**Shelf-mounted six-axis robot, 100 kg, 3500 mm**

**Who needs it**
- Moulding and die-casting plants, which buy through the integrators who build their cells.
- The robot stands on a shelf or on the machine. It works in front of and below its own foot, so the floor stays free.

**What it must do**
- Carry 100 kg, tool and part together. Static wrist moments: 513 N m on the bending axis, 196 N m on the tool axis.
- Reach 3500 mm from the upright axis to the wrist centre.
- Pick at least 1200 mm below its mounting face.
- Turn a whole turn on its base.
- Axis speeds from base to tool: 120, 110, 120, 120, 200 and 280°/s.
- Repeat within ±0.1 mm.

**Limits**
- 1200 kg at most, for shelf and hoist.
- Foot with plugs within 900 × 900 mm.
- Tool face ISO 9409-1-125-6-M10.
- 400 V three-phase, with the controller in its own cabinet.
- IP54, wrist IP65; 0 to 40 °C.
- Three shifts, 30,000 h to overhaul.

**Safety and service**
- Mechanical stops to ISO 10218-1 on the first three axes, good for full speed with full load.
- Positions kept for three months without power.
- A plant fitter can change any motor with the arm on its shelf.

**Business**
- 200 a year.
- Parts and labour for the arm: 28,000 euros at most, without the cabinet.
- We have turning, milling up to gantry size, gear cutting, sheet-metal work, welding and painting. Suppliers near us do forging, casting in iron, steel and light metal, moulding in rubber and plastic, extrusion, heat treatment, grinding and plating.

**Design reasoning**

**Holding 100 kg at three and a half metres**

By weight alone, the worst standing case is the arm stretched out level. I set the shoulder 740 mm in front of the upright axis and 440 above the foot, so that the arm can swing down past the shelf. The link is 1150 long. The forearm is 1600 long and offset by 225. Reach is 740 + 1150 + √(225² + 1600²) = 3506 mm. With the link almost level and the forearm hanging, the tool face is 1600 + 225 − 440 − 20 = 1365 below the foot.

513 N m from 981 N puts the load's centre 523 mm beyond J5. Stretched out, the load alone puts 981 N × 3.29 m = 3.2 kN m on the shoulder. With the arm's own weight I estimate 7970 N m. The shoulder reducer that suits this size is rated at 4900, and its 48 N m motor gives 48 × 159 × 0.8 = 6100, so neither can hold that alone. A reducer and motor of twice the size would break the cost aim. A counterweight at 0.6 m would need 3400 / (9.81 × 0.6) = 580 kg, and the mass limit rules that out. A nitrogen spring does it. It pushes with about 31 kN on a pin 112 mm from J2, which gives 3400 N m and leaves 4570 for the drive. If its gas leaks away, J2's brake must hold the whole arm, 7970 / 159 = 50 N m at the motor, so the motor is ordered with a brake of 60. The controller stops when J2's current shows the loss.

For the elbow I considered a parallel rod with its motor down at the shoulder. J3 needs 173° of travel to go from stretched to folded. A parallelogram has dead points 180° apart, so the rod would have almost no lever at both ends. The elbow therefore gets its own motor and reducer.

**Six drives**

All joints use bought cycloidal reducers. Their preloaded main bearings also carry the joint, and repeatability needs them stiff. Holding torque against rating, with full load:

- J2: 4570 N m stretched, 4820 leaning fully back, 4896 there at 0 °C, of 4900.
- J3: 3210 of 3720.
- J4: 530 of 1130.
- J5: 530 of 600.
- J6: 196 of 245.

J1 carries no weight about its axis and has a peak of 7820 N m for acceleration. Standing, its bearing sees roughly 13 kN m of overturning: 7970, plus 500 kg at 0.74 m, plus the turret. The reducer's supplier has to confirm that figure and the higher one in motion. The J2 bearings stand at 6810 of 11,000 N m and those of J4 at 2340 of 3920, by estimate.

The ratios follow from the speeds. J1 at 120°/s is 20 rpm × 153.4 = 3068 rpm, of 3100 allowed. J4 comes to 2994 of 3000. J1 and J3 share one motor type, which helps price and spares.

**Cables through a joint that turns all the way round**

An outside cable loop would sweep the shelf on every turn. J1 is therefore hollow, with its motor beside the axis driving through a spur stage of 26 to 112 teeth. Two bundles, Ø35 and Ø22, rise through a tube of 70 bore and twist 180° either way over 0.73 m, about 250° a metre. J4 is built the same way for the wrist's leads. From the turret a Ø42 conduit passes over the gas spring on a bracket, hangs free to the arm's root, and runs on inside the hollow link arm.

I leave the gear flanks as hobbed before hardening, because grinding them costs money. J1's mesh then needs 0.3 mm of backlash. At the wrist that is 0.3 / 140 / 35.6 × 3506 = 0.21 mm when J1 reverses, so programs should approach precise points from one side.

**A wrist that stays narrow**

With its motor in line, J5 would stand out 72 + 70 + 196 = 338 mm from the wrist's middle. I lay the motor across the wrist above the joint and drive by a toothed belt, and the belt cover ends at 220. The belt pulls sideways on the reducer's input shaft, so that shaft runs in a double-row bearing, for which I estimate 60,000 h at 1000 rpm. J6 is simple: motor and reducer are in line in the tilting housing, and the motor lifts out upward.

**Iron behind, aluminium in front**

Base, turret, link arm and elbow are ductile iron, sand-cast round cores. Weldments would need many plates round every bearing seat. At 200 a year patterns pay, and permanent moulds of this size don't. The castings get mostly 2° of draft and 3 mm of stock on machined faces.

From the forearm outward the castings are aluminium A356. The forearm tube weighs about 17 kg. In iron it would be some 27 kg heavier at 1.95 m from the shoulder, which is 520 N m, and J2 has only 330 left. The load's static stress in the tube is 981 N × 1.31 m / 220,000 mm³ = 6 MPa, so stiffness decides its 12 mm wall.

Adapter, tool flange, the gas spring's pins and the gears are turned. Lids, plates and brackets are laser-cut, and bent where needed.

**Stopping a runaway arm**

Lug and stop both have width, so a fixed stop would cost J1 part of its whole turn. The stop slides 50 mm each way on a rod and ends the travel at ±181°. Soft steel tubes fold up in a crash and are then replaced. That is cheaper than hydraulic dampers. J1's tube takes 93 kN over 86 mm, or 8 kJ, and friction brings it to about 9. The drive's own peak pushes with only 7820 / 0.31 = 25 kN, so it can't fold the tube.

**Building and servicing it**

The base comes first, then the turret with the J1 reducer, the link arm with the J2 and J3 reducers, the elbow, and the forearm. The wrist is built on a bench. The gas spring is charged only once it is pinned in, and the harness goes in last. Grease enters each reducer at its crank gears and leaves through the carrier. One AA lithium cell behind a small lid at the foot feeds all six encoders.

**Check against the brief**

- Payload and wrist moments: met standing by the drives except J2, which has almost nothing in hand when leaning back in the cold and must be measured there; above 4900, its 40° of backward lean must shrink. The main bearings of J1, J3, J5 and J6 are still to be confirmed. Moving at full reach, the controller must hold J1 and J2 to 1.8 rad/s² and J3 to 3.3. The J2 bearings then see an estimated 10,520 of 11,000 N m, and those of J4 3870 of 3920. Such margins are too thin for estimates, so the supplier must confirm these too, or the controller's limits drop.
- Reach: met, 3506 mm for 3500. Depth: met, 1365 mm for 1200. Whole turn: met, with 1° to the stop.
- Speeds: the ratios allow them for each axis alone, but the torque at speed isn't shown. Raising the full load stretched out at 110°/s takes 4570 × 1.92 / 0.8 = 11 kW from J2's 7.5 kW motor, so the motors' short-time curves must be checked. With full load stretched out, J1 and J2 need about a second to reach theirs, and axes that move together must run slower.
- Repeatability: to be tested, from one side only. From both sides it is missed, as J1's 0.21 mm exceeds the band of 0.2. The buyer must be asked whether one side will do; if not, J1's gears need grinding and a closer mesh.
- Mass: met by estimate, 1050 of 1200 kg with grease and harness. One M20 eye bolt for 1200 kg lifts it.
- Foot: 802 × 694 mm over the sockets. That leaves 98 mm for the mating plugs, so this is to be tested with the site's cables.
- Tool face: met, with the six M10 on Ø125, the dowel hole, the Ø80 recess and the Ø160 rim. The flange behind it is Ø150, where a tool could centre only in the recess. The rim is 10 mm deep and adds 0.2 kg. That takes at most 6 N m and leaves J2 4 in the cold.
- Supply: met, 400 V motors.
- IP54 and IP65: to be tested. The wrist has a port for a leak test.
- Temperature: to be tested. The J2 figure at 0 °C is the limit. Hot and fast, the spring reaches 43 kN, which its pins are sized for.
- 30,000 h: to be tested. Only the belt bearing is estimated; the reducers' lives must be worked out from the buyer's cycle.
- Stops: to be tested. J1 can take 9 kJ and must take 7.6, and J2 can take 4.4 and must take 3.5. J3's tube can take 1.6 over 24 mm and must take 1.3. With the controller's limit at 80° of folding, the forearm would touch the link arm's root after 19 mm of stroke, where 68 kN has taken just 1.3 kJ. That would leave nothing in hand, so the limit is 78° and the stop comes 2° sooner too. At 217 mm from J3 that frees 7.6 mm, and the tube needs only 5 more. All this holds only with the drives cut. If J1's still pushes, 25 kN × 86 mm adds 2.2 kJ, and 9.8 is a miss; J2 and J3 miss likewise. A safe cut of torque ahead of the stops, or stronger tubes, must be worked out before release.
- Position memory: met by calculation. 2.4 Ah / 0.3 mA is 8000 h, or eleven months.
- Motor change: missed at J2, whose strut is still to be designed, and met at the other five. Each motor comes off on its own screws. Whatever the joint holds up must first be propped or hang at rest, because the brake leaves with the motor. At J2 the arm must also be held against the gas spring, which can lift it. So an adjustable strut, bolted to turret and link arm, must come with the robot and hold J2 both ways; its strength and its seats on both castings are to be worked out. J5 also needs its belt cover and belt off, and the wrist lid to reach its plugs, and J6 comes out with the hand tilted.
- Cost: not costed, so the 28,000 euros aren't shown; suppliers' prices and our hours must be added up before release. The gas spring, sand castings, hobbed flanks, shared motor and crush tubes serve it.

One more weak spot: with the forearm fully folded, the conduit passes the link arm's rim with an estimated 4 mm. That needs checking on the first arm.

**Open points**

Not yet in the model that follows:
- J2's strut.
- A safe cut of torque ahead of the stops of J1 to J3, or stronger tubes.

The robot's release waits for both.

design.py (build123d, millimetres) builds the pieces and their assembly, and ends with product, the parts list, where each made piece names the folder of its shop programs. Its other words: bodies: what moves as one, the first standing still; joins: how the copies of a body hold; joints: a tree, each at 0 in the pose drawn; stops: copies that meet at the end of a range; loops: pins that close a linkage; couples: gears, screws, belts and cables; cables: drawn only; order: each copy with the way it comes from, and how far; show: about six seconds of the product at work; stands: false if it is held, hung or bolted down; mounted: what a wall, door or bench holds; carries: the load of its use; yearly: how many are made in a year; spec: the ratings, loads, sizes and flows of such a product; drives: what moves each axis; tools: tool points with their payload. Part 1 of 6:

FILE: design.py
"""Shelf-mounted six-axis industrial robot: 100 kg payload, 3500 mm reach, gas spring on the shoulder."""

import math
from collections import namedtuple
from functools import cache

from build123d import *


# ---------------------------------------------------------------- axes
SHOULDER_X, SHOULDER_Z = -740, 440  # J2 from the middle of the mounting face
LINK = 1150  # J2 to J3
LINK_RISE = 1
ELBOW_OFFSET, FOREARM, HAND = 225, 1600, 225  # J3 to J4, on to J5, on to the flange's face
J2_RANGE, J3_RANGE, OVERRUN = (-40, 170), (-95, 78), 2  # the controller's limits; the buffers are met so many degrees past them
SHELF = FOREARM + HAND - SHOULDER_Z - LINK * math.sin(math.radians(LINK_RISE))  # the mounting face above the floor, which the flange just reaches

# ---------------------------------------------------------------- shop sizes
STOCK = 3  # on cast faces that are machined
DRAFT = 2
FIT, SPIGOT_FIT = 0.04, 0.2  # come off journals and pilots, whose seats are gauged to H7, and off the spigots of forearm, wrist, sleeves and cap
PRESS = 0.05  # goes on to the front pin
GRIP = 0.02  # interference at a bearing's seat
FLOAT, WAVE_SPRING = 0.03, 2  # play of a centre gear's upper bearing in its seat, and the fitted height of the spring on it
LEAD = 1  # chamfer at the mouth of a seat; cut edges that are drawn square are broken 0.2 to 0.5, in the tumbler or by hand
PITCH = {3: 0.5, 4: 0.7, 5: 0.8, 6: 1, 8: 1.25, 10: 1.5, 12: 1.75, 16: 2, 20: 2.5, 24: 3}
TAP_DRILL = {3: 2.5, 4: 3.3, 5: 4.2, 6: 5, 8: 6.8, 10: 8.5, 12: 10.2, 16: 14, 20: 17.5, 24: 21}
CLEARANCE = {3: 3.4, 4: 4.5, 5: 5.5, 6: 6.6, 8: 9, 10: 11, 12: 13.5, 16: 17.5, 20: 22}
HEXAGON = {3: 2.5, 4: 3, 5: 4, 6: 5, 8: 6, 10: 8, 12: 10, 16: 14}
HEAD = {3: 5.5, 4: 7, 5: 8.5, 6: 10, 8: 13, 10: 16, 12: 18, 16: 24}  # ISO 4762
COUNTERBORE = {5: 10, 6: 11, 8: 15, 10: 18, 12: 20, 16: 26}
WASHER = {6: (6.4, 12, 0, 1.6), 8: (8.4, 16, 0, 1.6)}  # ISO 7089, 300 HV, under the J5 reducer's screws, which bear on aluminium
ZERO_PIN = (4, 6)  # a reamed hole on each side of every joint; a gauge with two pins enters both only at zero
TOOLING_HOLE = 8.5  # takes the screws that hold a casting on the machine
PLUG, PLUG_PITCH, PLUG_LENGTH = 10, 1, 8  # taper plugs DIN 906 M10x1; grease goes in at each reducer's crank gears, and out through its carrier
GASKET = (1.5, 1.2)  # flat gaskets, free and squeezed
SPIGOT_HEIGHT, TUBE_RING_AT = 6, 14
LARGE_WASHER, SMALL_WASHER = (58, 7, 10), (28, 4, 6)  # clamp a hub or ring that stands proud of its shaft: outside, thickness, screw


def ring(count, circle, start=0.0):
    """Points evenly spaced on a bolt circle."""
    return [polar(circle / 2, start + 360 * k / count) for k in range(count)]


def polar(radius, degrees):
    return radius * math.cos(math.radians(degrees)), radius * math.sin(math.radians(degrees))


def grid(xs, ys):
    return [(x, y) for x in xs for y in ys]


def moved(points, x, y, degrees=0):
    c, s = polar(1, degrees)
    return [(x + u * c - v * s, y + u * s + v * c) for u, v in points]


# ---------------------------------------------------------------- bought drives: outsides of their catalogue class
# Servo motors: the flange's face is z = 0, the shaft points down, the plugs to +x. Keys to DIN 6885.
Motor = namedtuple("Motor", "flange plate pilot pilot_length circle screw shaft reach body cap_d cap key end_screw kg")
MAIN_MOTOR = Motor(180, 18, 114.3, 8, 200, 12, 35, 70, 299, 95, 37, (10, 8, 5), 10, 27)
J2_MOTOR = MAIN_MOTOR._replace(body=370, kg=35)
J4_MOTOR = Motor(130, 13, 110, 7, 145, 8, 22, 50, 190, 80, 28, (6, 6, 3.5), 6, 9.5)
J5_MOTOR = Motor(100, 10, 95, 6, 115, 6, 19, 45, 160, 80, 36, (6, 6, 3.5), 6, 6.3)
J6_MOTOR = Motor(100, 10, 95, 6, 115, 6, 19, 40, 128, 80, 40, (6, 6, 3.5), 5, 4.4)
KEY_LENGTH = {70: 50, 50: 32, 45: 28, 40: 25}  # by the shaft's length

# Cycloidal reducers: the carrier's face is z = 0 and the crank gears lie at the far end.
# case: where the case begins, its flange begins and ends, and the case ends. Bolts: count, circle, thread.
# grease: radius, angle and size of the hole from the discs through the carrier.
Reducer = namedtuple("Reducer", "flange body carrier length gears case hollow pinion case_bolts bolts dowel grease kg")
J1_REDUCER = Reducer(440, 375, 310, 118, 16, (10, 56, 80, 98), 116, 140, (24, 410, 12), (18, 260, 16), 12, (136, 90, 8), 80)
J2_REDUCER = Reducer(325, 284, 250, 138, 16, (10, 58, 88, 118), 62, 36, (28, 305, 12), (12, 200, 16), 10, (100, 255, 8), 57)
J3_REDUCER = Reducer(295, 256, 220, 131, 16, (10, 54, 82, 112), 62, 36, (24, 276, 12), (12, 176, 16), 10, (88, 75, 8), 44)
J4_REDUCER = Reducer(250, 200, 204, 80, 10, (17, 17, 37, 68), 76, 90, (12, 228, 8), (12, 130, 10), 8, (65, 105, 8), 19.5)
J5_REDUCER = Reducer(183, 150, 120, 70, 8, (7, 20, 36, 60), 24, 16, (16, 168, 6), (16, 96, 8), 6, (20, 12.5 * 360 / 16, 6), 8.9)
J6_REDUCER = Reducer(133, 110, 96, 62, 8, (14, 14, 28, 52), 20, 14, (16, 121, 5), (8, 58, 8), 6, None, 3.8)
RATIO = {"J1": 35.61, "J2": 159, "J3": 138, "J4": 36.75, "J5": 102.17, "J6": 107.66}  # turns of the input for one of the joint: counted from the case, on J3 from the carrier

# Offset drives of the hollow axes. face: the centre gear's seat above the carrier's face; bearing, seal: bore, outside, width
# backlash comes off each gear. The centres may then close by 0.41 (J1) and 0.27 (J4), of which the quench's growth and ovality take 0.27 and 0.2 at most.
Stage = namedtuple("Stage", "module pinion wheel width angle face hub bearing seal tube_bore sleeve_bore bolts backlash")
J1_STAGE = Stage(2.5, 26, 112, 20, 45, 120, 9, (100, 125, 13), (80, 100, 10), 70, 86, (6, 122, 8), 0.15)
J4_STAGE = Stage(1.5, 27, 110, 14, 90, 82, 6, (65, 85, 10), (55, 72, 8), 47, 58, (6, 79, 5), 0.1)

# Buffers are soft steel tubes, which a crash folds up by half to two thirds of their length; they are then replaced. Outside, wall, length, closed bottom
# J1: 93 kN over 86 and the slide's friction take 9 kJ; the loaded, stretched robot brings 7.6 at full speed. The drives' peak torques alone fold none of them.
# J2: 125 kN over 35 take 4.4 kJ, of 3.5. J3: 68 kN over 24 take 1.6 kJ, of 1.3. The links clear each other over these strokes; the folding forearm would meet the arm's root after 26.
Crush = namedtuple("Crush", "d wall tube bottom")
J1_CRUSH, J2_CRUSH, J3_CRUSH = Crush(28, 3, 130, 0), Crush(35, 3.5, 60, 5), Crush(30, 2.5, 50, 5)
CRUSH_SCREW, CRUSH_TRIGGER = (6, 16), 1.5  # through the bottom; a chamfer at the mouth starts the first fold


def motor_spot(stage):
    return polar(stage.module * (stage.pinion + stage.wheel) / 2, stage.angle)


def motor_bolts(motor):
    return ring(4, motor.circle, 45)


def case_bolts(reducer):
    count, circle, _ = reducer.case_bolts
    return ring(count, circle, 180 / count)


def carrier_bolts(reducer):
    return ring(*reducer.bolts[:2])


def dowel_spot(reducer):
    """On the x axis, inside the bolt circle, or outside it where there is no room."""
    room = (reducer.bolts[1] - reducer.bolts[2]) / 2 - reducer.hollow / 2
    return [(reducer.bolts[1] / 2 + (-1 if room > 18 else 1) * (reducer.bolts[2] + reducer.dowel), 0)]


# ---------------------------------------------------------------- base (origin: on J1, in the mounting face)
FOOT_HALF, FOOT_FLAT, FOOT_RELIEF, FOOT_TOP = 347, 155, 5, 37
FOOT_PAD, FOOT_PAD_R = (250, 54), 322
ANCHORS = [(sx * x, sy * y) for x, y in ((270, 190), (190, 270)) for sx, sy in grid((1, -1), (1, -1))]  # M20
FOOT_DOWELS, BASE_TOOLING = ring(2, 650, 135), grid((-100, 100), (-325, 325))
FLARE_R, FLARE_FROM, NECK_R, NECK_FROM, NECK_TOP, BASE_WALL = 295, 49, 229, 152, 197, 15
J1_FACE, DECK_UNDER = 160, 129  # the carrier's seat and the face under it
TUNNEL_HALF, TUNNEL_TOP, TUNNEL_STEP, TUNNEL_RIM, TUNNEL_END = 130, 122, 270, 343, 382
PANEL_HALF, PANEL_HEIGHT, PANEL_DEPTH, PANEL_WALL, PANEL_Z = 136, 118, 26, 16, 65
PANEL_CORNER, PANEL_ROOM, PANEL_BOLTS = 8, (2 * PANEL_HALF - 24, PANEL_HEIGHT - 32, 11), grid((-110, 0, 110), (-51, 51))
CELL_WINDOW, CELL_LID_SIZE, CELL_LID_BOLTS = (34, 68, 8), (58, 88, 4), grid((-23, 23), (-35, 35))  # the cell is changed through this
STOP_X, STOP_Z, STOP_TOP, STOP_TRAVEL = 332, 140, 160, 50  # the J1 stop slides across the tunnel on a rod, so far each way
STOP_FINGER, STOP_WIDTH = (270, 126, 28), 44  # x of its tip, its underside, its width there; its width at the rod
STOP_SHOE, STOP_FLOOR, STOP_GROOVE, STOP_PLAY = (40, 100, 12), 104, 380, 0.2  # the shoe runs in a groove, and keeps the finger square
STOP_PIN_D, SPRING_PIN, SPRING_PIN_AT = 20, (5, 28), 10  # a spring pin holds each buffer on the rod, so far from its post
STOP_SCREW = (6, 12)  # a set screw in the far post keeps the rod from turning and rattling
STOP_POST, STOP_POST_Y = (40, 48), STOP_TRAVEL + STOP_WIDTH / 2 + J1_CRUSH.tube  # its section and its inner face
STOP_BEAM, STOP_BEAM_X = 58, 339  # carries both posts
J1_OUTLET, J1_ZERO, BASE_LUG_SPOT = (240, 16), 60, (80, -30)  # grease outlet: radius, and depth under the carrier
J1_TUBE_FLANGE, J1_TUBE_BOLTS, J1_TUBE_TOP, J1_TUBE_MOUTH = (112, 8), ring(4, 97, 45), 360, 3
SOCKET_Y, SOCKET_SIZE, SOCKET_WINDOW, SOCKET_BOLTS = 78, (93, 43, 45), (66, 36), grid((-41.5, 41.5), (-16, 16))  # Han 10B bulkhead housing
EARTH_SPOT, PANEL_LUG_SPOT = (-55, -51), (-90, -32)  # the site's earth lead outside, the socket's inside
LOCK_WASHER, LUG = {5: (5.3, 10, 0, 0.6), 8: (8.4, 15, 0, 0.8)}, (10, 1, 18)  # DIN 6798 A; the ring lug: across, thick, to its end
TUNNEL_ROOM, TUNNEL_Z, TUNNEL_SEAL_X, TUNNEL_SEAL_THICK = (2 * TUNNEL_HALF - 30, 66, 12), 57, 300, 30
TUNNEL_MOUTH, TUNNEL_MOUTH_X = (TUNNEL_ROOM[0], PANEL_HEIGHT - 34, 12), 368
TRUNKS, TRUNK_HOLES = ((-74, 35), (74, 22)), ((0, -12, 35), (0, 19, 22))  # the sleeved bundles of power and encoder leads: y in the tunnel and diameter; their holes above the J1 tube
BASE_EARTH = (-30, 4)  # the base's earth wire beside them: y in the tunnel and diameter
FLOOR_D, FLOOR_THICK, FLOOR_SEAT, FLOOR_BOSS = 548, 5, 13, 24  # the plate that closes the base from below
RIB_ANGLES, FLOOR_BOLT_R = range(45, 316, 45), 262  # a boss under each rib takes one of its screws
FLOOR_BOLTS = [polar(FLOOR_BOLT_R, a) for a in RIB_ANGLES]
GUIDE_SIZE, GUIDE_BOLTS, GUIDE_HOLES = (30, 110, 55), [(0, -46), (0, 46)], ((-16, 37), (22, 24))  # the trunks turn in this guide on the plate, and hang clear of both
TRUNK_BEND = 120  # from the guide up into the J1 tube
BOARD_SIZE, BOARD_BOLTS, BOARD_HOLE, BOARD_POST = (80, 72, 1.6), grid((-35, 35), (-31, 31)), 3.2, 16
CELL_AT, CELL_PEGS, CELL_PEG = (0, -26, 90), [(2.75, 6), (49.23, -6)], 2.64  # Keystone 2460 holder for an AA cell

# ---------------------------------------------------------------- turret (same origin)
RING_R, RING_FROM, RING_TOP, GEAR_ROOM_TOP, TURRET_BOSS_TOP = 255, 200, 320, 306, 346
J1_MOTOR_Z = 350
TURRET_PAD_X, TURRET_PAD_Z, TURRET_PAD_Y, TURRET_PAD_PITCH = 125, 248, -262, 26
TURRET_TOOLING, NOSE_TOOLING = [polar(240, a) for a in (*range(-16, 17, 8), *range(192, 241, 12))], ring(12, 282)
TURRET_PLUG, J2_OUTLET, J2_ZERO = polar(200, 200), (175, 13), 200
HOIST_AT, HOIST_THREAD = (-390, 60, 595), 20  # takes an eye bolt DIN 580 for 1200 kg, above the folded robot's middle
J1_PLATE_TURN, TURRET_LUG_SPOT, NOSE_HOLDER = -135, polar(58, 315), (-340, 210, 330)
NOSE_R, NOSE_NEAR, NOSE_FAR, NOSE_WALL = 176, 30, 190, 16
J2_FACE, MOTOR_WALL = 63, 44  # y of the carrier's seat; from there to the motor's flange
# A limb's rows: x and z of one edge, x and z of the other, y of the near and the far face,
# how far the near face stands in from each edge, and the near and far corner radii.
NOSE = [(10, 372, 10, 290, 78, 205, 2, 2, 8, 20), (-30, 424, -40, 250, 70, 212, 2, 2, 8, 26), (-148, 514, -150, 210, 20, 215, 4, 4, 14, 34),
        (-250, 562, -250, 213, -22, 212, 5, 5, 20, 38), (-323, 586, -323, 231, -22, 205, 5, 5, 20, 38), (-395, 602, -395, 244, -4, 198, 4, 4, 20, 36),
        (-504, 616, -504, 258, 24, 190, 3, 3, 18, 32), (-600, 623, -600, 265, 34, 186, 2, 2, 14, 26), (-680, 617, -680, 268, 35, 184, 2, 2, 12, 20),
        (-745, 609, -745, 271, 36, 183, 2, 2, 12, 18)]
NOSE_WIDEST = 100
NOSE_TAIL = [(30, 348, 30, 290, *NOSE[0][4:]), (20, 356, 20, 290, *NOSE[0][4:]), NOSE[0]]  # runs out into the saddle
NOSE_SADDLE = (110, 172, 20, 20, 142)  # ties the tail to the ring's wall, the middle boss and the motor's pad: length, width, corner radius, x, y
NOSE_BLEND, NOSE_BLEND_FROM = 40, 262  # the radius between the nose's near wall and the ring, and its lower end
NOSE_WINDOWS = [(-470, 435, 110, 200), (-230, 430, 90, 120)]  # the core leaves through these
NOSE_PAD = (-475, 466, 72, 140)
CLAMP_PAD_X, CLAMP_PAD_Z, CLAMP_PAD_Y = -292, 585, 10
STOP_LUG = [(-248, 250), (-251, 212), (-253, 134, 4), (-308, 134, 4), (-308, 178, 30), (-340, 232), (-340, 250)]
STOP_LUG_WIDTH, STOP_LUG_FLARE = 48, (164, 212, 60)  # between these heights its far side spreads to this y
PIVOT_X, PIVOT_Z, PIVOT_R, SPRING_Y = 245, 535, 65, -165  # the gas spring's rear pin
EAR = [(-84, 296, 8), (-41, 403, 200), (-6, 463, 120), (88, 533, 300), (209, 593, 60), (264, 593, 20), (264, 473), (242, 453, 30), (243, 296, 8)]
EAR_OUTER, EAR_INNER, EAR_WALL, FORK_GAP = SPRING_Y - 86, SPRING_Y + 86, 28, 56
EAR_PAD = (146, 503, 49, 41)  # x, z, slope and pitch of two M12 holes
PIN_D, PIN_SEAT, CAP_D, CAP_RECESS, CAP_THICK, CAP_SUNK = 50, 60, 96, 110, 12, 9
CAP_BOLTS, CAP_PIN_BOLTS = ring(6, 79, 30), [(-15, 0), (15, 0)]

# ---------------------------------------------------------------- link arm (origin: on J2; it points to -x)
ROOT_R, ROOT_NEAR, ROOT_FAR, TIP_R, TIP_NEAR, TIP_FAR = 177, -103, 20, 168, -200, -80
ARM_PARTING, ARM_WALL, DISH_FLOOR, J3_FACE = -88, 12, -188, -40
ARM = [(0, 168, 0, -171, -99, 12, 3, 3, 6, 8), (-60, 163, -60, -173, -118, 14, 3, 6, 8, 10), (-131, 148, -131, -167, -178, 10, 6, 22, 12, 16),
       (-202, 127, -202, -158, -250, 5, 10, 36, 16, 22), (-272, 108, -272, -148, -278, 2, 10, 40, 18, 26), (-377, 93, -377, -132, -279, -6, 9, 32, 18, 28),
       (-517, 89, -517, -108, -280, -24, 8, 16, 18, 28), (-640, 98, -640, -99, -280, -40, 8, 10, 18, 26), (-733, 112, -733, -101, -280, -52, 8, 10, 18, 22),
       (-840, 128, -840, -115, -278, -64, 8, 11, 18, 16), (-946, 144, -946, -135, -272, -75, 8, 11, 16, 10), (-1046, 158, -1046, -152, -244, -81, 7, 8, 12, 5),
       (-1105, 162, -1105, -159, -216, -82, 6, 6, 10, 4), (-1155, 160, -1155, -161, -196, -82, 5, 5, 8, 4)]
SCOOP = [(-390, 185), (-226, -15, 40), (-226, -103, 12), (-140, -107, 120), (-40, -150, 60), (-10, -215), (80, -215), (80, 215), (-390, 215)]
DISH_R, DISH_TIP_X, DISH_TIP_R = 151, -1056, 100
HEEL, HEEL_FACE, HEEL_DEPTH, HEEL_R = (45, -103), -117, 26, 52  # the gas spring's front pin
HEEL_FOOT, HEEL_BLEND = 100, 30  # the solid heel runs out as a flat cone into the floor of the reducer's cup, where the stress swings by 45 MPa either way
PIN_FLANGE, PIN_FLANGE_BOLTS = (98, 16), ring(8, 78, 22.5)  # stays shut to 2900 N m; the spring asks 2100 at most
ARM_PAD_X, ARM_PAD_Y, ARM_PAD_HOLES = (-328, -858), -285, (-40, -20, 20, 40)
ROOT_BRACKET, ROOT_BRACKET_X, ROOT_BRACKET_Y = (71, -94, -58, 57), -181, -106  # width, and z of its toe, web and end
ROOT_CLAMP, ROOT_CLAMP_RISE, ROOT_BRACKET_BOLTS = (0, 20), 114, grid((-19, 19), (-78,))  # it holds the conduit outside the gas spring's plane
DISH_BRACKET, DISH_BRACKET_Y, DISH_CLAMP = (-824, 8, 444, 92), -191, (-620, 0)  # it reaches into the arm, so that J3 bends a long piece of the conduit
DISH_BRACKET_BOLTS = grid((-1021,), (-25, 41))  # outside J3's grease room
ROOT_PLUG, TIP_PLUG, J3_ZERO = 58, 110, 100  # degrees round each boss
ARM_LUG_SPOT, ARM_HOIST = (-232, 45), (-608, 107, 59, 56)  # the earth lug; the lifting lug: x, z, width, height
ARM_HOIST_HALF = 20  # so far it stands on each side of the parting
J2_BUFFERS, J3_BUFFER = ((208, 187), (208, 217)), (195, 43)  # their middles on the far side: radius and degrees from their joint
J3_POCKET, J3_POCKET_INSET = (134, 50, 10.5), 3  # the other J3 buffer lies in this, nearer to the joint than the elbow's block
ARM_RELIEF, ARM_RELIEF_AT, ARM_RELIEF_TURN = (190, 44, 10.5), (-872, -101, -121), 4  # the elbow runs into this while that buffer folds
J2_BUFFER_Y, J3_BUFFER_Y, J3_POCKET_BUFFER_Y, CRUSH_ROOM = 55, -51, -88, 7  # their axes, and the room round them for the folds
J2_LUG, J3_LUG = (18, 40, 76), (15, 27, 32, -32)  # what they stand on: inward and outward of their axes, on J3 its thickness, and y of its top

# ---------------------------------------------------------------- elbow housing (origin: on J3)
ELBOW = [(-371, -384, -79, -384, -146, 146, 4, 4, 138, 138), (-369, -320, -65, -320, -142, 148, 4, 56, 126, 120), (-359, -245, -35, -262, -104, 140, 4, 104, 92, 92),
         (-330, -150, 2, -214, -63, 98, 3, 44, 48, 60), (-275, -44, 50, -180, -62, 40, 2, 2, 26, 30), (-196, 56, 98, -146, -61, 8, 2, 2, 18, 14),
         (-92, 122, 124, -88, -60, 3, 2, 2, 14, 10)]
ELBOW_WIDEST, ELBOW_WALL, ELBOW_R, ELBOW_NEAR = -12, 13, 161, -66
J4_FACE, J4_DECK, J4_MOTOR_Z = -418, -298, -287
ELBOW_WINDOW = (-268, -229, 100, 66)
MOTOR_WINDOW = [(-246, -110, 18), (-146, -130, 18), (-146, -66, 18), (-166, -30, 18), (-246, -24, 18)]  # for the leads of the J3 and J4 motors
ELBOW_PAD_HOLES, ELBOW_PAD_Y = grid((-290, -250), (-286, -325)), -148
ELBOW_PLUG, J3_OUTLET, ELBOW_HOLDER = (-162, -327), (160, 13), (-222, -29, -120)
ELBOW_STOP_LUG = [(-148, 92), (-204, 143, 4), (-231, 110, 4), (-180, 42)]
ELBOW_LUG_SPOT = (-68, 28)  # from J4, on the deck
ELBOW_TOOLING, DECK_TOOLING = [polar(147, a) for a in range(-60, 116, 25)], grid((-74, 74), (102,))
BUFFER_AT, BUFFER_SIZE, BUFFER_SEAT = (220, 237), (50, 33, 48), -66  # radius and degrees from J3
BUFFER_CORNER, BUFFER_SUNK, BUFFER_GRIP, BUFFER_BOLTS = 8.5, 10, 34, grid((-12.5, 12.5), (0,))  # its foot stands in a pocket, whose wall takes the blow
BUFFER_EDGE, BUFFER_FOOT = 2, BUFFER_SUNK + 0.5
J2_NOTCH, J3_NOTCH, NOTCH_PLAY = (110, 68, 10.5), (90, 54, 10.5), 4  # the buffers run into milled notches of the other link, and meet their ends
ELBOW_CLAMP, ELBOW_CLAMP_TURN, ELBOW_CLAMP_SEAT, ELBOW_CLAMP_RISE = (-188, -104), 42, -72, 140  # the rise holds the conduit off the link arm's rim
ELBOW_BRACKET, ELBOW_CLAMP_BOLTS = (36, -74, -44, 36), grid((-9, 9), (-62,))  # width, and y of its toe, web and end

# ---------------------------------------------------------------- forearm and wrist (origin: the wrist centre)
ADAPTER_D, ADAPTER_UNDER, ADAPTER_THICK, ADAPTER_SPIGOT = 250, 1164, 22, 160
J4_TUBE_FLANGE, J4_TUBE_BOLTS, J4_TUBE_TOP = (84, 6), ring(4, 71, 45), -280
TUBE = [(0, 1167), (136, 1167), (137.5, 1145, 2), (102, 1139, 6), (94, 1128, 12), (88.5, 950), (87, 945), (85, 790), (85, 553), (88.5, 549), (88.5, 519), (84.5, 515),
        (84, 442, 16), (113, 422, 6), (113, 385), (0, 385)]  # radius, z
TUBE_WALL, TUBE_BOSSES, TUBE_BOLTS, TUBE_BOLT_SEAT = 12, (910, 591), ring(12, 228), 1146
COLLAR_R, COLLAR_Z, COLLAR_UNDER, COLLAR_SPIGOT, COLLAR_CIRCLE = 113, 388, 370, 150, 202
COLLAR_BOLTS = [polar(COLLAR_CIRCLE / 2, a) for a in range(150, 391, 30)]
COLLAR_TOP, COLLAR_TOP_SEAT, SCALLOP = (60, 90, 120), 405, 63  # turned round where the wrist is in the driver's way
COLLAR_TOP_BOLTS = [polar(COLLAR_CIRCLE / 2, a) for a in COLLAR_TOP]
TUBE_DOWEL, COLLAR_DOWEL, TUBE_TOOLING = [polar(114, 15)], [polar(COLLAR_CIRCLE / 2, 45)], ring(6, 254, 45)
WRIST_NECK_R, BOX_HALF, BOX_FROM, BOX_TOP, BOX_NEAR = 82, 80, 136, 308, -78
NECK_FLAT, TEST_PORT_Z, WRIST_RIB = (-76, 346), 330, (64, 12, 78, 82)  # y and top of the flat; x, thickness, y and foot of the ribs under the motor's box
RIB_BLEND, ARM_BLEND = 16, 28  # the radii with which the ribs, and the side arm between them, run into that box
NECK_FOOT_R, NECK_TAPER_TOP, NECK_BLEND = 74, 340, 12  # the neck tapers down into the box, and meets it with this radius all round
J5_FACE, WRIST_FAR, WRIST_R, BELT_CENTRES, BELT_Y, BELT_WIDTH = 72, 153, 96, 215, 182, 20
BELT_PITCH, MOTOR_TEETH, REDUCER_TEETH = 5, 32, 40  # HTD 5M
# The belt pulls with 540 N, 28 outside the middle of a double-row bearing whose rows bear 28 apart: 800 N on the outer row, 60000 h at 1000 rpm.
J5_BEARING, J5_SEAL, J5_BEARING_Y = (20, 47, 20.6), (25, 35, 6), 154
J5_BOSS_D, RETAINER_SIZE, RETAINER_BOLTS = 92, (90, 40, 4), ring(3, 78, -90)  # the plate that holds its outer ring: outside, hole, thickness
J5_HEADS, J5_CASE_HEADS, J5_OUTLET, J6_ZERO = 8, 16, (82, 6), 120  # how deep the screws of carrier and case are sunk
MOTOR_PLATE, MOTOR_PLATE_BOLTS, MOTOR_PLATE_SLOT = (110, 148, 6), grid((-26, 26), (-64, 64)), 5  # slides to tension the belt
WRIST_BORE, WRIST_SEAL_Z, WRIST_LEADS = 128, 364, ((9, 9, 10), (-9, 9, 7), (9, -9, 7), (-9, -9, 6))  # J5 and J6, power and encoder: x, y, diameter
BELT_COVER_HEIGHT, BELT_COVER_RIM, BELT_COVER_FLANGE, BELT_COVER_SPOT = 66, 8, 13, 1.5  # the last is the depth of its spot faces
BELT_COVER_BOLTS = [(s * x, z) for x, z in ((40, 301), (79, 220), (84, 110), polar(89, -22.5), polar(89, -67.5)) for s in (1, -1)]
LID_Z, LID_SIZE, LID_BOLTS, LID_GLAND, LID_CLIP = 252, (124, 88, 5), grid((-50, 50), (-26, 27)), (0, 16), (0, -32)
LID_WINDOW, LID_BOSS = (80, 44, 12, 0, 10), (16, 22)  # the bosses behind its screws keep their holes blind
WRIST_FAR_WALL, WRIST_LUG_Z, HAND_LUG_SPOT = 20, 281, (20, -56)
J6_MOTOR_Z, J6_FACE, HAND_R, HAND_DISC_R, HAND_BACK = -80, -200, 75, 68, 54
HAND_ROWS = [(-75, -175, 75, -175, -75, 75, 1, 1, 72, 72), (-75, -128, 75, -128, -75, 75, 1, 1, 72, 70), (-72, -85, 72, -85, -64, 75, 1, 1, 46, 40),
             (-69, -30, 69, -30, -30, 74, 1, 1, 17, 16), (-64, 22, 64, 22, 6, 73, 1, 1, 9, 10)]
HAND_BLEND, HAND_SHOULDER = 30, 8  # the radius with which the side walls' tops sweep up into the disc, and that of the shoulders behind them
HAND_CLIP_Z, HAND_CLIP_Y, HAND_FLUTE = -112, -76, (8, -128, -90)  # the flutes beside the clip: radius, from, to
HAND_GROOVE, HAND_TAPER = (-141, 4, 2), (5, 10)  # round its neck: z, radius, depth; at its lower end: inward, high
FLANGE_D, FLANGE_RIM, FLANGE_THICK, FLANGE_RECESS, FLANGE_BOLTS, FLANGE_DOWEL = 150, (160, 10), 28, (80, 8), ring(6, 125, 30), [(62.5, 0)]  # holes, recess and rim to ISO 9409-1-125-6-M10

# ---------------------------------------------------------------- gas spring (origin: the front pin; z along it)
EYE_D, EYE_FRONT, EYE_BACK, EYE_DISC, EYE_SPIGOT, EYE_END = 118, 32, 26, (104, 108, 122), 83, 142
EYE_BEARING, EYE_SHOULDER = (50, 90, 23), 80  # spherical roller bearing 22210
EYE_SEAL, EYE_WIDE_SEAL, EYE_SEAL_AT = (PIN_SEAT, EYE_SHOULDER, 8), (PIN_SEAT, EYE_BEARING[1], 8), 16  # their lips face outward, and let old grease pass
CAP_GROOVE, CAP_SCREW = (17.5, 7, 1.5), (6, 12)  # in the front cap: middle, width, depth; its set screw
CAP_RING, CAP_RING_AT = (86, 2), 26  # its O-ring
NIPPLE, NIPPLE_TURN, GREASE_GROOVE = (6, 5.5), 45, (5.5, 0.8, 3)  # DIN 71412 A: thread, length; round the front eye; the outer rings' groove (W33): width, depth, holes
REAR_EYE_D = 112
# The gas fills 1.7 litres. At 20 C the spring pushes with 26 kN with the arm upright, 31 level and 35 low down; in a fast stroke at 45 C with 36 level and 43 at most.
ROD_D, BORE_D, CYLINDER_D, CYLINDER_FROM, PISTON_AT = 50, 62, 76, 290, 520
ROD_HOLLOW, REAR_BORE_D = (36, 380), 68
ROD_THREAD = (24, 32)
STROKE = (-90, 145)
ROD_SLEEVE, SLEEVE = (88, 3, 348), (102, 4, 400)  # outside, wall, length
SLEEVE_FROM, BAND_WIDTH, BAND_THICK, BREATHER_AT, BREATHER_D = 280, 18, 4, 220, 10
SLEEVE_SEAT, SLEEVE_SEAT_LENGTH = 95, 24

# ---------------------------------------------------------------- harness
CONDUIT_D, WRIST_CONDUIT_D, PROTECTOR = 42, 17, (50, 22)
CLAMP_SIZE, CLAMP_BOLTS = (30, 70, 58), [(0, -26), (0, 26)]  # DIN 3015-1, group 5
CLIP_SIZE, CLIP_BOLTS = (24, 46, 30), [(0, -16), (0, 16)]
CLAMP_SUNK, CLIP_SUNK, GLAND_D, GLAND_PITCH = 9, 10, 20, 1.5
COUPLING, END_SEAL_D = (23, 16, 26), 21  # the J6 plug's thread: size, and its ends from the socket's middle; the seal in the conduit's other end
HOLDER_SIZE, HOLDER_BOLTS, HOLDER_HOLES = (24, 80, 30), [(0, -33), (0, 33)], ((19, 15), (4, 8), (-8, 10), (-20, 7))  # for motor leads: y, diameter
TRUNK_GROMMET_D, GROMMET_D, CABLE_PLATE_THICK = 72, 56, 4  # hold the cables where they leave the J1 and J4 tubes
CABLE_PLATE_RISE, CABLE_PLATE_BOLTS, TRUNK_PLATE_RISE, TRUNK_PLATE_BOLTS = 24, grid((-52, 52), (26,)), 166, grid((-34, 34), (48,))
BRACKET_SHEET, BRACKET_RADIUS, BRACKET_CORNER = 6, 6, 6
NOSE_BRACKET, NOSE_BRACKET_Y = (66, 60, 62, 72, 70), -26  # width, height, foot, and width and drop of the flange beyond the gas spring
NOSE_FLANGE, NOSE_FLANGE_TURN = (-36, -345), 55  # the flange stands askew, so that the conduit leaves it in one wide bow
NOSE_CLAMP, NOSE_CLAMP_TURN = (-6, 20), 35
NOSE_BRACKET_BOLTS = grid((-20, 20), (44,))


# ================================================================ sketching and machining helpers
def up(x, y, z):
    return Plane((x, y, z), (1, 0, 0), (0, 0, 1))


def down(x, y, z):
    return Plane((x, y, z), (1, 0, 0), (0, 0, -1))


def near(x, y, z):
    """Faces the viewer; its own x and y are x and z."""
    return Plane((x, y, z), (1, 0, 0), (0, -1, 0))


def far(x, y, z):
    return Plane((x, y, z), (1, 0, 0), (0, 1, 0))


def rear(x, y, z):
    """Faces +x; its own x and y are y and z."""
    return Plane((x, y, z), (0, 1, 0), (1, 0, 0))


def radial(x, y, radius, degrees, z=0):
    """On the rim of a boss whose axis lies along y."""
    dx, dz = polar(1, degrees)
    return Plane((x + radius * dx, y, z + radius * dz), (0, 1, 0), (dx, 0, dz))


def sideways(radius, degrees, z, x=0):
    """On the rim of an upright boss."""
    dx, dy = polar(1, degrees)
    return Plane((x + radius * dx, radius * dy, z), (0, 0, 1), (dx, dy, 0))


def outward(x, z):
    return Plane((x, 0, z), (0, 1, 0), (-1, 0, 0))


def tangent(x, y, z, radius, degrees, side):
    """Beside an axis along y, facing the far (1) or the near side (-1); its own x points the way the degrees grow."""
    dx, dz = polar(1, degrees)
    return Plane((x + radius * dx, y, z + radius * dz), (-dz, 0, dx), (0, side, 0))


def flipped(points):
    """The same spots, seen from the other side of their plane."""
    return [(p[0], -p[1], *p[2:]) for p in points]


def outline(points, blends=False):
    """A closed wire through corners (u, v) or (u, v, radius); with blends the corners are cubic curves, which loft lightly."""
    spots, runs = [Vector(*p[:2]) for p in points], []
    for k, p in enumerate(points):
        here = spots[k]
        if len(p) < 3 or not p[2]:
            runs.append([here])
            continue
        a, b = (spots[k - 1] - here).normalized(), (spots[(k + 1) % len(spots)] - here).normalized()
        half = math.acos(a.dot(b)) / 2
        leg, handle = p[2] / math.tan(half), p[2] * 4 / 3 * math.tan(math.pi / 4 - half / 2)
        between = [here + a * (leg - handle), here + b * (leg - handle)] if blends else [here + (a + b).normalized() * (p[2] / math.sin(half) - p[2])]
        runs.append([here + a * leg, *between, here + b * leg])
    edges = []
    for run, after in zip(runs, runs[1:] + runs[:1]):
        if len(run) > 1:
            edges.append(Edge.make_bezier(*run) if blends else Edge.make_three_point_arc(*run))
        if (run[-1] - after[0]).length > 1e-6:
            edges.append(Edge.make_line(run[-1], after[0]))
    return Wire(edges)


def shape(points):
    """A face in the xy plane that looks up."""
    turning = sum(p[0] * q[1] - q[0] * p[1] for p, q in zip(points, [*points[1:], points[0]]))
    return Face(outline(points if turning > 0 else points[::-1]))


def oblong(width, height, radius=0, x=0, y=0):
    return shape([(x + sx * width / 2, y + sy * height / 2, radius) for sx, sy in ((-1, -1), (1, -1), (1, 1), (-1, 1))])


def disc(d, x=0, y=0):
    return Face(Wire.make_circle(d / 2, Plane((x, y, 0))))


def pear(a, radius_a, b, radius_b):
    """Two circles and the tangents between them."""
    a, b = Vector(*a), Vector(*b)
    way, lean = math.degrees(math.atan2(b.Y - a.Y, b.X - a.X)), math.degrees(math.acos((radius_a - radius_b) / (b - a).length))
    first = [a + Vector(*polar(radius_a, way + turn)) for turn in (lean, 180, -lean)]
    second = [b + Vector(*polar(radius_b, way + turn)) for turn in (-lean, 0, lean)]
    return Face(Wire([Edge.make_three_point_arc(*first), Edge.make_line(first[2], second[0]), Edge.make_three_point_arc(*second), Edge.make_line(second[2], first[0])]))


def spin(points, plane=Plane.XY, mode=Mode.ADD):
    """Revolves a half section (radius, height) about the plane's normal."""
    revolve(plane.location * (Plane.XZ * shape(points)), Axis(plane.origin, plane.z_dir), mode=mode)


def prism(plane, face, height, mode=Mode.ADD):
    extrude(plane.location * face, height, dir=plane.z_dir, mode=mode)


def boss(plane, face, height, edge=0, draft=DRAFT, mode=Mode.ADD):
    """A drafted boss with a rounded top edge."""
    with BuildPart() as lump:
        extrude(face, height, taper=draft)
        if edge:
            fillet(lump.edges().group_by(Axis.Z)[-1], edge)
    add(plane.location * lump.part, mode=mode)


def eased(rows, count):
    """Rows at even steps, on curves that pass through the given ones and never overshoot them."""
    steps = [(math.dist(a[:2], b[:2]) + math.dist(a[2:4], b[2:4])) / 2 for a, b in zip(rows, rows[1:])]
    rates = [[(v - u) / h for u, v in zip(a, b)] for a, b, h in zip(rows, rows[1:], steps)]
    slopes = [rates[0], *([2 * p * q / (p + q) if p * q > 0 else 0 for p, q in zip(a, b)] for a, b in zip(rates, rates[1:])), rates[-1]]
    out = []
    for i in range(count):
        s, k = i * sum(steps) / (count - 1), 0
        while k < len(steps) - 1 and s > steps[k]:
            s, k = s - steps[k], k + 1
        t, h = s / steps[k], steps[k]
        out.append([(1 + 2 * t) * (1 - t) ** 2 * a + t * (1 - t) ** 2 * h * p + t * t * (3 - 2 * t) * b + t * t * (t - 1) * h * q
                    for a, b, p, q in zip(rows[k], rows[k + 1], slopes[k], slopes[k + 1])])
    return out


def limb(rows, widest, wall=0, count=16, mode=Mode.ADD):
    """Lofts a link through its rows. It is widest at y = widest, if given, and drafted from there; with a wall it is the room inside."""
    sections = []
    for xa, za, xb, zb, front, back, lean_a, lean_b, r_front, r_back in eased(rows, count):
        width, front, back = math.hypot(xb - xa, zb - za), front + wall, back - wall
        across = Vector(xb - xa, 0, zb - za) / width
        r_front, r_back = max(r_front - wall, min(r_front, 5)), max(r_back - wall, min(r_back, 5))
        lean = 0 if widest is None else (back - widest) * math.tan(math.radians(DRAFT))
        corners = [(wall + lean_a, front, r_front), (width - wall - lean_b, front, r_front), (width - wall - lean, back, r_back), (wall + lean, back, r_back)]
        if widest is not None:
            corners = [*corners[:2], (width - wall, widest), *corners[2:], (wall, widest)]
        sections.append(Plane((xa, 0, za), across, across.cross(Vector(0, 1, 0))).location * Face(outline(corners, blends=True)))
    loft(sections, mode=mode)


# What the machines take off a blank. Each cut starts at its plane and goes in against the plane's normal.
Cut = namedtuple("Cut", "note kind plane size depth spots lead above around pitch", defaults=(0, ((0, 0),), 0, 0, 0, 0))
DRILL_POINT = 0.3  # diameters, 118 degrees


def facing(note, plane, size, spots=((0, 0),), above=STOCK + 1):
    """Clears what stands above the plane, within a diameter or a (width, height, corner radius)."""
    return Cut(note, "face", plane, size, 0, spots, 0, above)


def land(note, plane, size, around, above, lead=0):
    """A face round a boss or spigot that is left standing."""
    return Cut(note, "land", plane, size, lead=lead, above=above, around=around)


def back_face(note, plane, size, above, spots=((0, 0),), around=0):
    """A face behind a flange, which a disc cutter reaches from the side."""
    return Cut(note, "back", plane, size, 0, spots, 0, above, around)


def seat(note, plane, d, depth, lead=LEAD, above=0):
    """A bore that centres something, IT7."""
    return Cut(note, "seat", plane, d, depth, lead=lead, above=above)


def pocket(note, plane, size, depth, spots=((0, 0),), above=0):
    return Cut(note, "pocket", plane, size, depth, spots, 0, above)


def drilled(note, plane, d, depth, spots=((0, 0),), above=0):
    return Cut(note, "drill", plane, d, depth, spots, 0, above)


def reamed(note, plane, d, depth, spots=((0, 0),)):
    return Cut(note, "ream", plane, d, depth, spots)


def tapped(note, plane, thread, depth, spots=((0, 0),), above=0, pitch=0):
    return Cut(note, "tap", plane, thread, depth, spots, 0, above, pitch=pitch or PITCH[thread])


def zero_mark(plane):
    """Reamed to its floor."""
    return Cut("zero mark", "gauge", plane, *ZERO_PIN, above=2)


def grease_port(plane, way, above=0, d=PLUG - PLUG_PITCH):
    """The thread for a plug, and the way on to the gears."""
    return tapped("grease plug", plane, PLUG, PLUG_LENGTH + 3, above=above, pitch=PLUG_PITCH), drilled("grease way", plane, d, way, above=above)


def outlet_at(reducer, plane, rim, depth):
    """Where the grease leaves the piece that a carrier is bolted to; the plane is the carrier's face."""
    u, v = polar(1, reducer.grease[1])
    return Plane(plane.from_local_coords((rim * u, rim * v, -depth)), plane.z_dir, plane.x_dir * u + plane.y_dir * v)


def grease_outlet(reducer, plane, rim, depth, above=3):
    """From the hole in the carrier into its seat, and out between two bolts."""
    radius, degrees, d = reducer.grease
    return [drilled("grease way from the carrier", plane, d, depth, [polar(radius, degrees)]), *grease_port(outlet_at(reducer, plane, rim, depth), rim - radius, above, d + (d > 6))]


def crush_length(crush):
    return crush.tube + crush.bottom


def crush_seat(crush, plane, way):
    """The face that a buffer's bottom stands on. The plane lies at its middle, and its mouth points along that plane's x (1) or against it (-1)."""
    return Plane(plane.origin - plane.x_dir * way * crush_length(crush) / 2, plane.z_dir, plane.x_dir * way)


def crush_screw(seat_plane):
    return tapped("buffer screw", seat_plane, CRUSH_SCREW[0], CRUSH_SCREW[1] - 2)


def notch(plane, size, reach, way, above):
    """The plane lies on its floor; its end is 'reach' along that plane's x (1) or against it (-1)."""
    return facing("stop notch", plane, size, [(way * (reach - size[0] / 2), 0)], above)


def behind_notch(cut, backing):
    """Keeps a core off a notch, and off the metal that backs its end."""
    prism(cut.plane.offset(-16), oblong(cut.size[0] + 2 * backing, cut.size[1] + 26, 20, *cut.spots[0]), cut.above + 40, Mode.SUBTRACT)


def nipple_port(plane, way):
    return tapped("grease nipple", plane, NIPPLE[0], NIPPLE[1] + 2, above=1), drilled("grease way", plane, TAP_DRILL[NIPPLE[0]], way, above=1)


def pilot_drill(cut):
    """Diameter and full depth of the drill that makes or prepares a hole."""
    if cut.kind == "tap":
        return TAP_DRILL[cut.size] if cut.pitch == PITCH[cut.size] else cut.size - cut.pitch, cut.depth + 3 * cut.pitch
    return (cut.size, cut.depth) if cut.kind == "drill" else (cut.size - 0.15, cut.depth + 2 * (cut.kind == "ream"))


def cutter(cut):
    """The room that one spot of a cut leaves."""
    if isinstance(cut.size, tuple):
        face = oblong(*cut.size) - disc(cut.around) if cut.around else oblong(*cut.size)
        return Solid.extrude(Pos(0, 0, -cut.depth) * face.face(), (0, 0, cut.depth + cut.above))
    r, top, inner = cut.size / 2, cut.above, cut.around / 2
    if cut.kind in ("land", "back"):
        return Solid.revolve(Plane.XZ * shape([(inner, 0), (r, 0), (r, top), (inner - cut.lead, top), *[(inner, top - cut.lead)] * bool(cut.lead)]), 360, Axis.Z)
    side = [(r + cut.lead, top), *[(r + cut.lead, 0)] * bool(top), (r, -cut.lead)] if cut.lead else [(r, top)]
    if cut.kind in ("face", "seat", "pocket"):
        floor = [(r, -cut.depth), (0, -cut.depth)]
    else:
        d, depth = pilot_drill(cut)
        floor = [(r, -cut.depth), *[(d / 2, -cut.depth), (d / 2, -depth)] * (depth > cut.depth), (0, -depth - DRILL_POINT * d)]
    return Solid.revolve(Plane.XZ * shape([(0, top), *side, *floor]), 360, Axis.Z)


def machine(cuts):
    add([cut.plane.location * Pos(*spot) * tool for cut in cuts for tool in [cutter(cut)] for spot in cut.spots], mode=Mode.SUBTRACT)


def threads_of(cuts):
    return [{"male": False, "d": c.size, "pitch": c.pitch, "from": tuple(c.plane.from_local_coords((*s, 0))), "to": tuple(c.plane.from_local_coords((*s, -c.depth)))}
            for c in cuts if c.kind == "tap" for s in c.spots]


def carrier_seat(reducer, plane, rim, wall):
    """Pilot, bolt holes and dowel hole for a reducer's carrier; the plane is the carrier's face, and looks at it."""
    return [facing("rim round the carrier", plane.offset(rim), reducer.carrier + 16),
            seat("carrier pilot", plane.offset(rim), reducer.carrier, rim),
            drilled("carrier bolts", plane, CLEARANCE[reducer.bolts[2]], wall + 4, carrier_bolts(reducer)),
            reamed("carrier dowel", plane, reducer.dowel, reducer.dowel + 1, dowel_spot(reducer))]


def case_seat(reducer, plane, extra=1):
    """Pilot and threads for a reducer's case; the plane is the back of its flange."""
    return [seat("case pilot", plane, reducer.body, reducer.case[3] - reducer.case[2] + 1),
            tapped("case bolts", plane, reducer.case_bolts[2], 2 * reducer.case_bolts[2] + extra, case_bolts(reducer))]


def motor_seat(motor, plane):
    return [seat("motor pilot", plane, motor.pilot, motor.pilot_length + 2),
            tapped("motor bolts", plane, motor.screw, 2 * motor.screw + 1, motor_bolts(motor))]


def gear_case_bores(stage, plane, roof):
    """From the gear room upward: the centre gear's floating bearing with its wave spring, the cable tube's seal and the way out."""
    (_, outside, width), (tube, seal, thick) = stage.bearing, stage.seal
    return [facing("face round the bearing", plane, outside + 12),
            seat("centre gear bearing", plane, outside + FLOAT, width + WAVE_SPRING),
            seat("tube seal", plane.offset(-width - WAVE_SPRING), seal, thick),
            pocket("way for the tube", plane.offset(-width - WAVE_SPRING - thick), tube + 8, roof)]


# ================================================================ castings
# ---------------------------------------------------------------- base
STOP_PIN_END = STOP_POST_Y + STOP_POST[1]
STOP_SCREW_AT = rear(STOP_X + STOP_PIN_D / 2 + STOP_SCREW[1], STOP_PIN_END - 16, STOP_Z)
J1_SEAT = up(0, 0, J1_FACE)

@cache
def base_skin():
    with BuildPart() as base:
        corners = [(FOOT_HALF, FOOT_FLAT), (FOOT_FLAT, FOOT_HALF), (-FOOT_FLAT, FOOT_HALF), (-FOOT_HALF, FOOT_FLAT)]
        boss(up(0, 0, FOOT_RELIEF), shape([(s * x, s * y, 40) for s in (1, -1) for x, y in corners]), FOOT_TOP - FOOT_RELIEF, 5)
        for angle in range(45, 360, 90):
            boss(down(*polar(FOOT_PAD_R, angle), FOOT_RELIEF).rotated((0, 0, angle + 90)), oblong(*FOOT_PAD, 16), FOOT_RELIEF + STOCK)
        inside, hub = NECK_R - BASE_WALL - 1, J1_REDUCER.carrier / 2 + 7
        spin([(0, FOOT_TOP - 8), (FLARE_R + 1, FOOT_TOP - 8), (FLARE_R, FLARE_FROM, 10), (NECK_R + 0.5, NECK_FROM, 20), (NECK_R - 1, NECK_TOP, 3), (inside + 1, NECK_TOP, 3),
              (inside - 1, J1_FACE - 6, 6), (hub + 1, J1_FACE - 6, 4), (hub, J1_FACE + 5 + STOCK), (hub - 10, J1_FACE + 5 + STOCK), (hub - 11, J1_FACE + STOCK), (0, J1_FACE + STOCK)])
        # cable tunnel to the rear, its step and rim, and the J1 stop's beam and posts
        boss(up(0, 0, FOOT_RELIEF), oblong(200, 2 * TUNNEL_HALF - 4, 10, TUNNEL_END - 110), TUNNEL_TOP - FOOT_RELIEF, 8, 1.5)
        boss(up(0, 0, FOOT_RELIEF), oblong(TUNNEL_END - 10 - TUNNEL_STEP, 2 * TUNNEL_HALF + 8, 10, (TUNNEL_END - 10 + TUNNEL_STEP) / 2), TUNNEL_TOP - FOOT_RELIEF, 6, 1.5)
        rim = TUNNEL_END + STOCK + 3 - TUNNEL_RIM
        boss(up(0, 0, FOOT_RELIEF), oblong(rim, 2 * PANEL_HALF + 6, 5, TUNNEL_RIM + rim / 2), TUNNEL_TOP + 4 - FOOT_RELIEF, 2, 1.5)
        boss(up(STOP_BEAM_X, 0, FOOT_RELIEF), oblong(STOP_BEAM + 4, 2 * STOP_PIN_END + 10, 8), TUNNEL_TOP - FOOT_RELIEF, 2, 1)
        for side in (1, -1):
            boss(up(STOP_X + 1, side * (STOP_POST_Y + (STOP_POST[1] - STOCK) / 2), TUNNEL_TOP - 4), oblong(STOP_POST[0] + 2, STOP_POST[1] + STOCK + 2, 4), STOP_TOP - TUNNEL_TOP, 3)
        boss(up(0, J1_OUTLET[0] - 12, J1_FACE - 48), oblong(30, 26, 6), 44, 4)  # round the grease outlet
    return base.part


@cache
def base_room():
    """Under the flare, between seven ribs, and along the tunnel."""
    with BuildPart() as room:
        wall = FLARE_R - BASE_WALL - 1
        spin([(0, -40), (wall - 1, -40), (wall, FLARE_FROM - 6, 10), (NECK_R - 8, DECK_UNDER + 5, 10), (152, DECK_UNDER + 5, 6), (148, DECK_UNDER - STOCK),
              (36, DECK_UNDER - STOCK), (36, NECK_TOP + 10), (0, NECK_TOP + 10)])
        for angle in RIB_ANGLES:
            rib = near(0, 0, 0).rotated((0, 0, angle)).offset(-6)
            prism(rib, shape([(165, DECK_UNDER + 12), (wall - 4, 30), (wall + 10, 30), (wall + 10, DECK_UNDER + 12)]), 12, Mode.SUBTRACT)
            boss_at = up(*polar(FLOOR_BOLT_R, angle), FLOOR_SEAT - STOCK).rotated((0, 0, angle))
            prism(boss_at, pear((0, 0), FLOOR_BOSS / 2, (FLOOR_BOSS, 0), FLOOR_BOSS / 2), 50, Mode.SUBTRACT)
        prism(rear(170, 0, TUNNEL_Z), oblong(*TUNNEL_ROOM), TUNNEL_MOUTH_X - 170)
        prism(rear(TUNNEL_MOUTH_X, 0, PANEL_Z), oblong(*TUNNEL_MOUTH), TUNNEL_END + 40 - TUNNEL_MOUTH_X)
    return room.part


BASE_CUTS = [
    *[facing("foot pad", down(*polar(FOOT_PAD_R, a), 0).rotated((0, 0, a + 90)), (FOOT_PAD[0] + 8, FOOT_PAD[1] + 8, 10)) for a in range(45, 360, 90)],
    facing("face for bolt heads and tube", down(0, 0, DECK_UNDER), 304),
    *carrier_seat(J1_REDUCER, J1_SEAT, 5, J1_FACE - DECK_UNDER), *grease_outlet(J1_REDUCER, J1_SEAT, *J1_OUTLET, 1),
    zero_mark(sideways(NECK_R, J1_ZERO, NECK_TOP - 12)), tapped("earth screw", down(0, 0, DECK_UNDER), 5, 10, flipped([BASE_LUG_SPOT])),
    seat("cable tube", down(0, 0, DECK_UNDER), J1_STAGE.seal[0], J1_FACE - DECK_UNDER + 1),
    drilled("tooling holes", up(0, 0, FOOT_TOP), TOOLING_HOLE, FOOT_TOP, BASE_TOOLING),
    tapped("tube screws", down(0, 0, DECK_UNDER), 6, 14, J1_TUBE_BOLTS),
    pocket("anchor spot faces", up(0, 0, FOOT_TOP), 40, 1, ANCHORS),
    drilled("anchor holes", up(0, 0, FOOT_TOP), CLEARANCE[20], FOOT_TOP + 4, ANCHORS),
    reamed("foot dowels", up(0, 0, FOOT_TOP), 16, FOOT_TOP + 2, FOOT_DOWELS),
    facing("floor bosses", down(0, 0, FLOOR_SEAT), FLOOR_BOSS + 12, FLOOR_BOLTS, FLOOR_SEAT - FOOT_RELIEF + 1), tapped("floor screws", down(0, 0, FLOOR_SEAT), 6, 12, FLOOR_BOLTS),
    facing("posts' faces", up(STOP_X, 0, TUNNEL_TOP + 1), (STOP_POST[0] + 26, 24, 10.5), grid((0,), (12 - STOP_POST_Y, STOP_POST_Y - 12)), STOP_TOP - TUNNEL_TOP),
    facing("stop's groove", up(STOP_X, 0, STOP_FLOOR), (STOP_SHOE[0] + STOP_PLAY, STOP_GROOVE, 10.5), above=TUNNEL_TOP + 5 - STOP_FLOOR),
    *[drilled("stop pin", plane, STOP_PIN_D + STOP_PLAY, STOP_POST[1] + 1, above=2) for plane in (far(STOP_X, STOP_PIN_END, STOP_Z), near(STOP_X, -STOP_PIN_END, STOP_Z))],
    tapped("stop pin's set screw", STOP_SCREW_AT, STOP_SCREW[0], STOP_SCREW[1] + 3, above=1),
    facing("panel face", rear(TUNNEL_END, 0, PANEL_Z), (2 * PANEL_HALF + 20, PANEL_HEIGHT + 20, 0), above=STOCK + 4),
    tapped("panel screws", rear(TUNNEL_END, 0, PANEL_Z), 6, 10, PANEL_BOLTS)]


def machined(skin, rooms, cuts):
    with BuildPart() as piece:
        add(skin)
        if rooms:
            add(rooms, mode=Mode.SUBTRACT)
        machine(cuts)
    return piece.part


def make_base():
    return machined(base_skin(), [base_room()], BASE_CUTS)


# ---------------------------------------------------------------- turret
J1_MOTOR_AT = up(*motor_spot(J1_STAGE), J1_MOTOR_Z)
J2_MOTOR_AT = far(SHOULDER_X, J2_FACE + MOTOR_WALL, SHOULDER_Z)
NOSE_BRACKET_AT, NOSE_HOLDER_AT, TURRET_TOP = up(CLAMP_PAD_X, NOSE_BRACKET_Y, CLAMP_PAD_Z), far(*NOSE_HOLDER), up(0, 0, TURRET_BOSS_TOP)
J2_SEAT, TRANSPORT_PAD = near(SHOULDER_X, J2_FACE, SHOULDER_Z), down(SHOULDER_X + 40, NOSE_WIDEST + 28, SHOULDER_Z - 190)
J2_NOTCH_FLOOR = J2_LUG[2] + NOTCH_PLAY
J2_NOTCHES = [notch(tangent(SHOULDER_X, J2_NOTCH_FLOOR, SHOULDER_Z, radius, degrees - 90 + end + way * OVERRUN, -1), J2_NOTCH, crush_length(J2_CRUSH) / 2, way, J2_NOTCH_FLOOR - NOSE_NEAR + 1)
              for (radius, degrees), end, way in zip(J2_BUFFERS, J2_RANGE, (-1, 1))]
EAR_PAD_AT = near(EAR_PAD[0], EAR_OUTER - 4, EAR_PAD[1]).rotated((0, -EAR_PAD[2], 0))


def ear_corner(inset):
    """Takes off the ears' lower rear corner, where they sweep in to the ring."""
    face = Plane((128, EAR_OUTER, 323), z_dir=(0.70, -0.50, -0.51)).offset(-inset)
    prism(face, oblong(700, 700), 300, Mode.SUBTRACT)


@cache
def spring_fork():
    with BuildPart() as slot:
        prism(near(0, EAR_INNER - EAR_WALL, 0), shape([(-200, RING_TOP + 1), (219, RING_TOP + 1, 20), (219, 465), (340, 465), (340, 700), (-200, 700)]), EAR_INNER - EAR_OUTER - 2 * EAR_WALL)
        ear_corner(20)
        prism(near(PIVOT_X, EAR_INNER - EAR_WALL, PIVOT_Z), disc(2 * PIVOT_R - 8), EAR_INNER - EAR_OUTER - 2 * EAR_WALL)
    with BuildPart() as fork:
        prism(near(0, EAR_INNER, 0), shape(EAR), EAR_INNER - EAR_OUTER)
        fillet(fork.edges().group_by(Axis.Y)[0] + fork.edges().group_by(Axis.Y)[-1], 6)
        ear_corner(0)
        add(slot.part, mode=Mode.SUBTRACT)
        for plane in (near(PIVOT_X, SPRING_Y - FORK_GAP / 2, PIVOT_Z), far(PIVOT_X, SPRING_Y + FORK_GAP / 2, PIVOT_Z)):
            reach = SPRING_Y - FORK_GAP / 2 - EAR_OUTER + STOCK
            spin([(0, 0), (44, 0, 3), (48, reach - EAR_WALL - 6, 4), (PIVOT_R, reach - EAR_WALL - 5, 4), (PIVOT_R, reach, 6), (0, reach)], plane)
        boss(EAR_PAD_AT.offset(-10), pear((-EAR_PAD[3] / 2, 0), 16, (EAR_PAD[3] / 2, 0), 16), 10 + STOCK)
    return fork.part


@cache
def turret_skin():
    with BuildPart() as turret:
        spin([(0, RING_FROM), (RING_R, RING_FROM, 4), (RING_R, RING_TOP, 10), (80, RING_TOP, 8), (77, TURRET_BOSS_TOP, 6), (0, TURRET_BOSS_TOP)])
        limb(NOSE, NOSE_WIDEST, count=14)
        spin([(0, 0), (NOSE_R - 2, 0, 6), (NOSE_R, NOSE_WIDEST - NOSE_NEAR), (NOSE_R - 3, NOSE_FAR - NOSE_NEAR, 10), (0, NOSE_FAR - NOSE_NEAR)], far(SHOULDER_X, NOSE_NEAR, SHOULDER_Z))
        limb(NOSE_TAIL, NOSE_WIDEST, count=4)
        boss(up(0, 0, GEAR_ROOM_TOP + 4), oblong(*NOSE_SADDLE), J1_MOTOR_Z - GEAR_ROOM_TOP - 4, 3)
        nose_blend()
        add(turret_lugs())
    return turret.part


def nose_blend():
    """Fills the corner between the nose's near wall and the ring; its ends and its top run out 1 under their skins."""
    y, reach, back = NOSE[3][4] + 1 - NOSE_BLEND, RING_R - 1 + NOSE_BLEND, NOSE_BLEND + NOSE_WALL
    lean = math.degrees(math.asin(-y / reach))
    middle = rear(*polar(reach, 180 + lean), 0)
    section = shape([(NOSE_BLEND, NOSE_BLEND_FROM, 20), (back, NOSE_BLEND_FROM - 26), (back, RING_TOP - 1), (NOSE_BLEND, RING_TOP - 1, 10)])
    revolve(middle.location * section, Axis(middle.origin, (0, 0, -1)), 90 - lean)
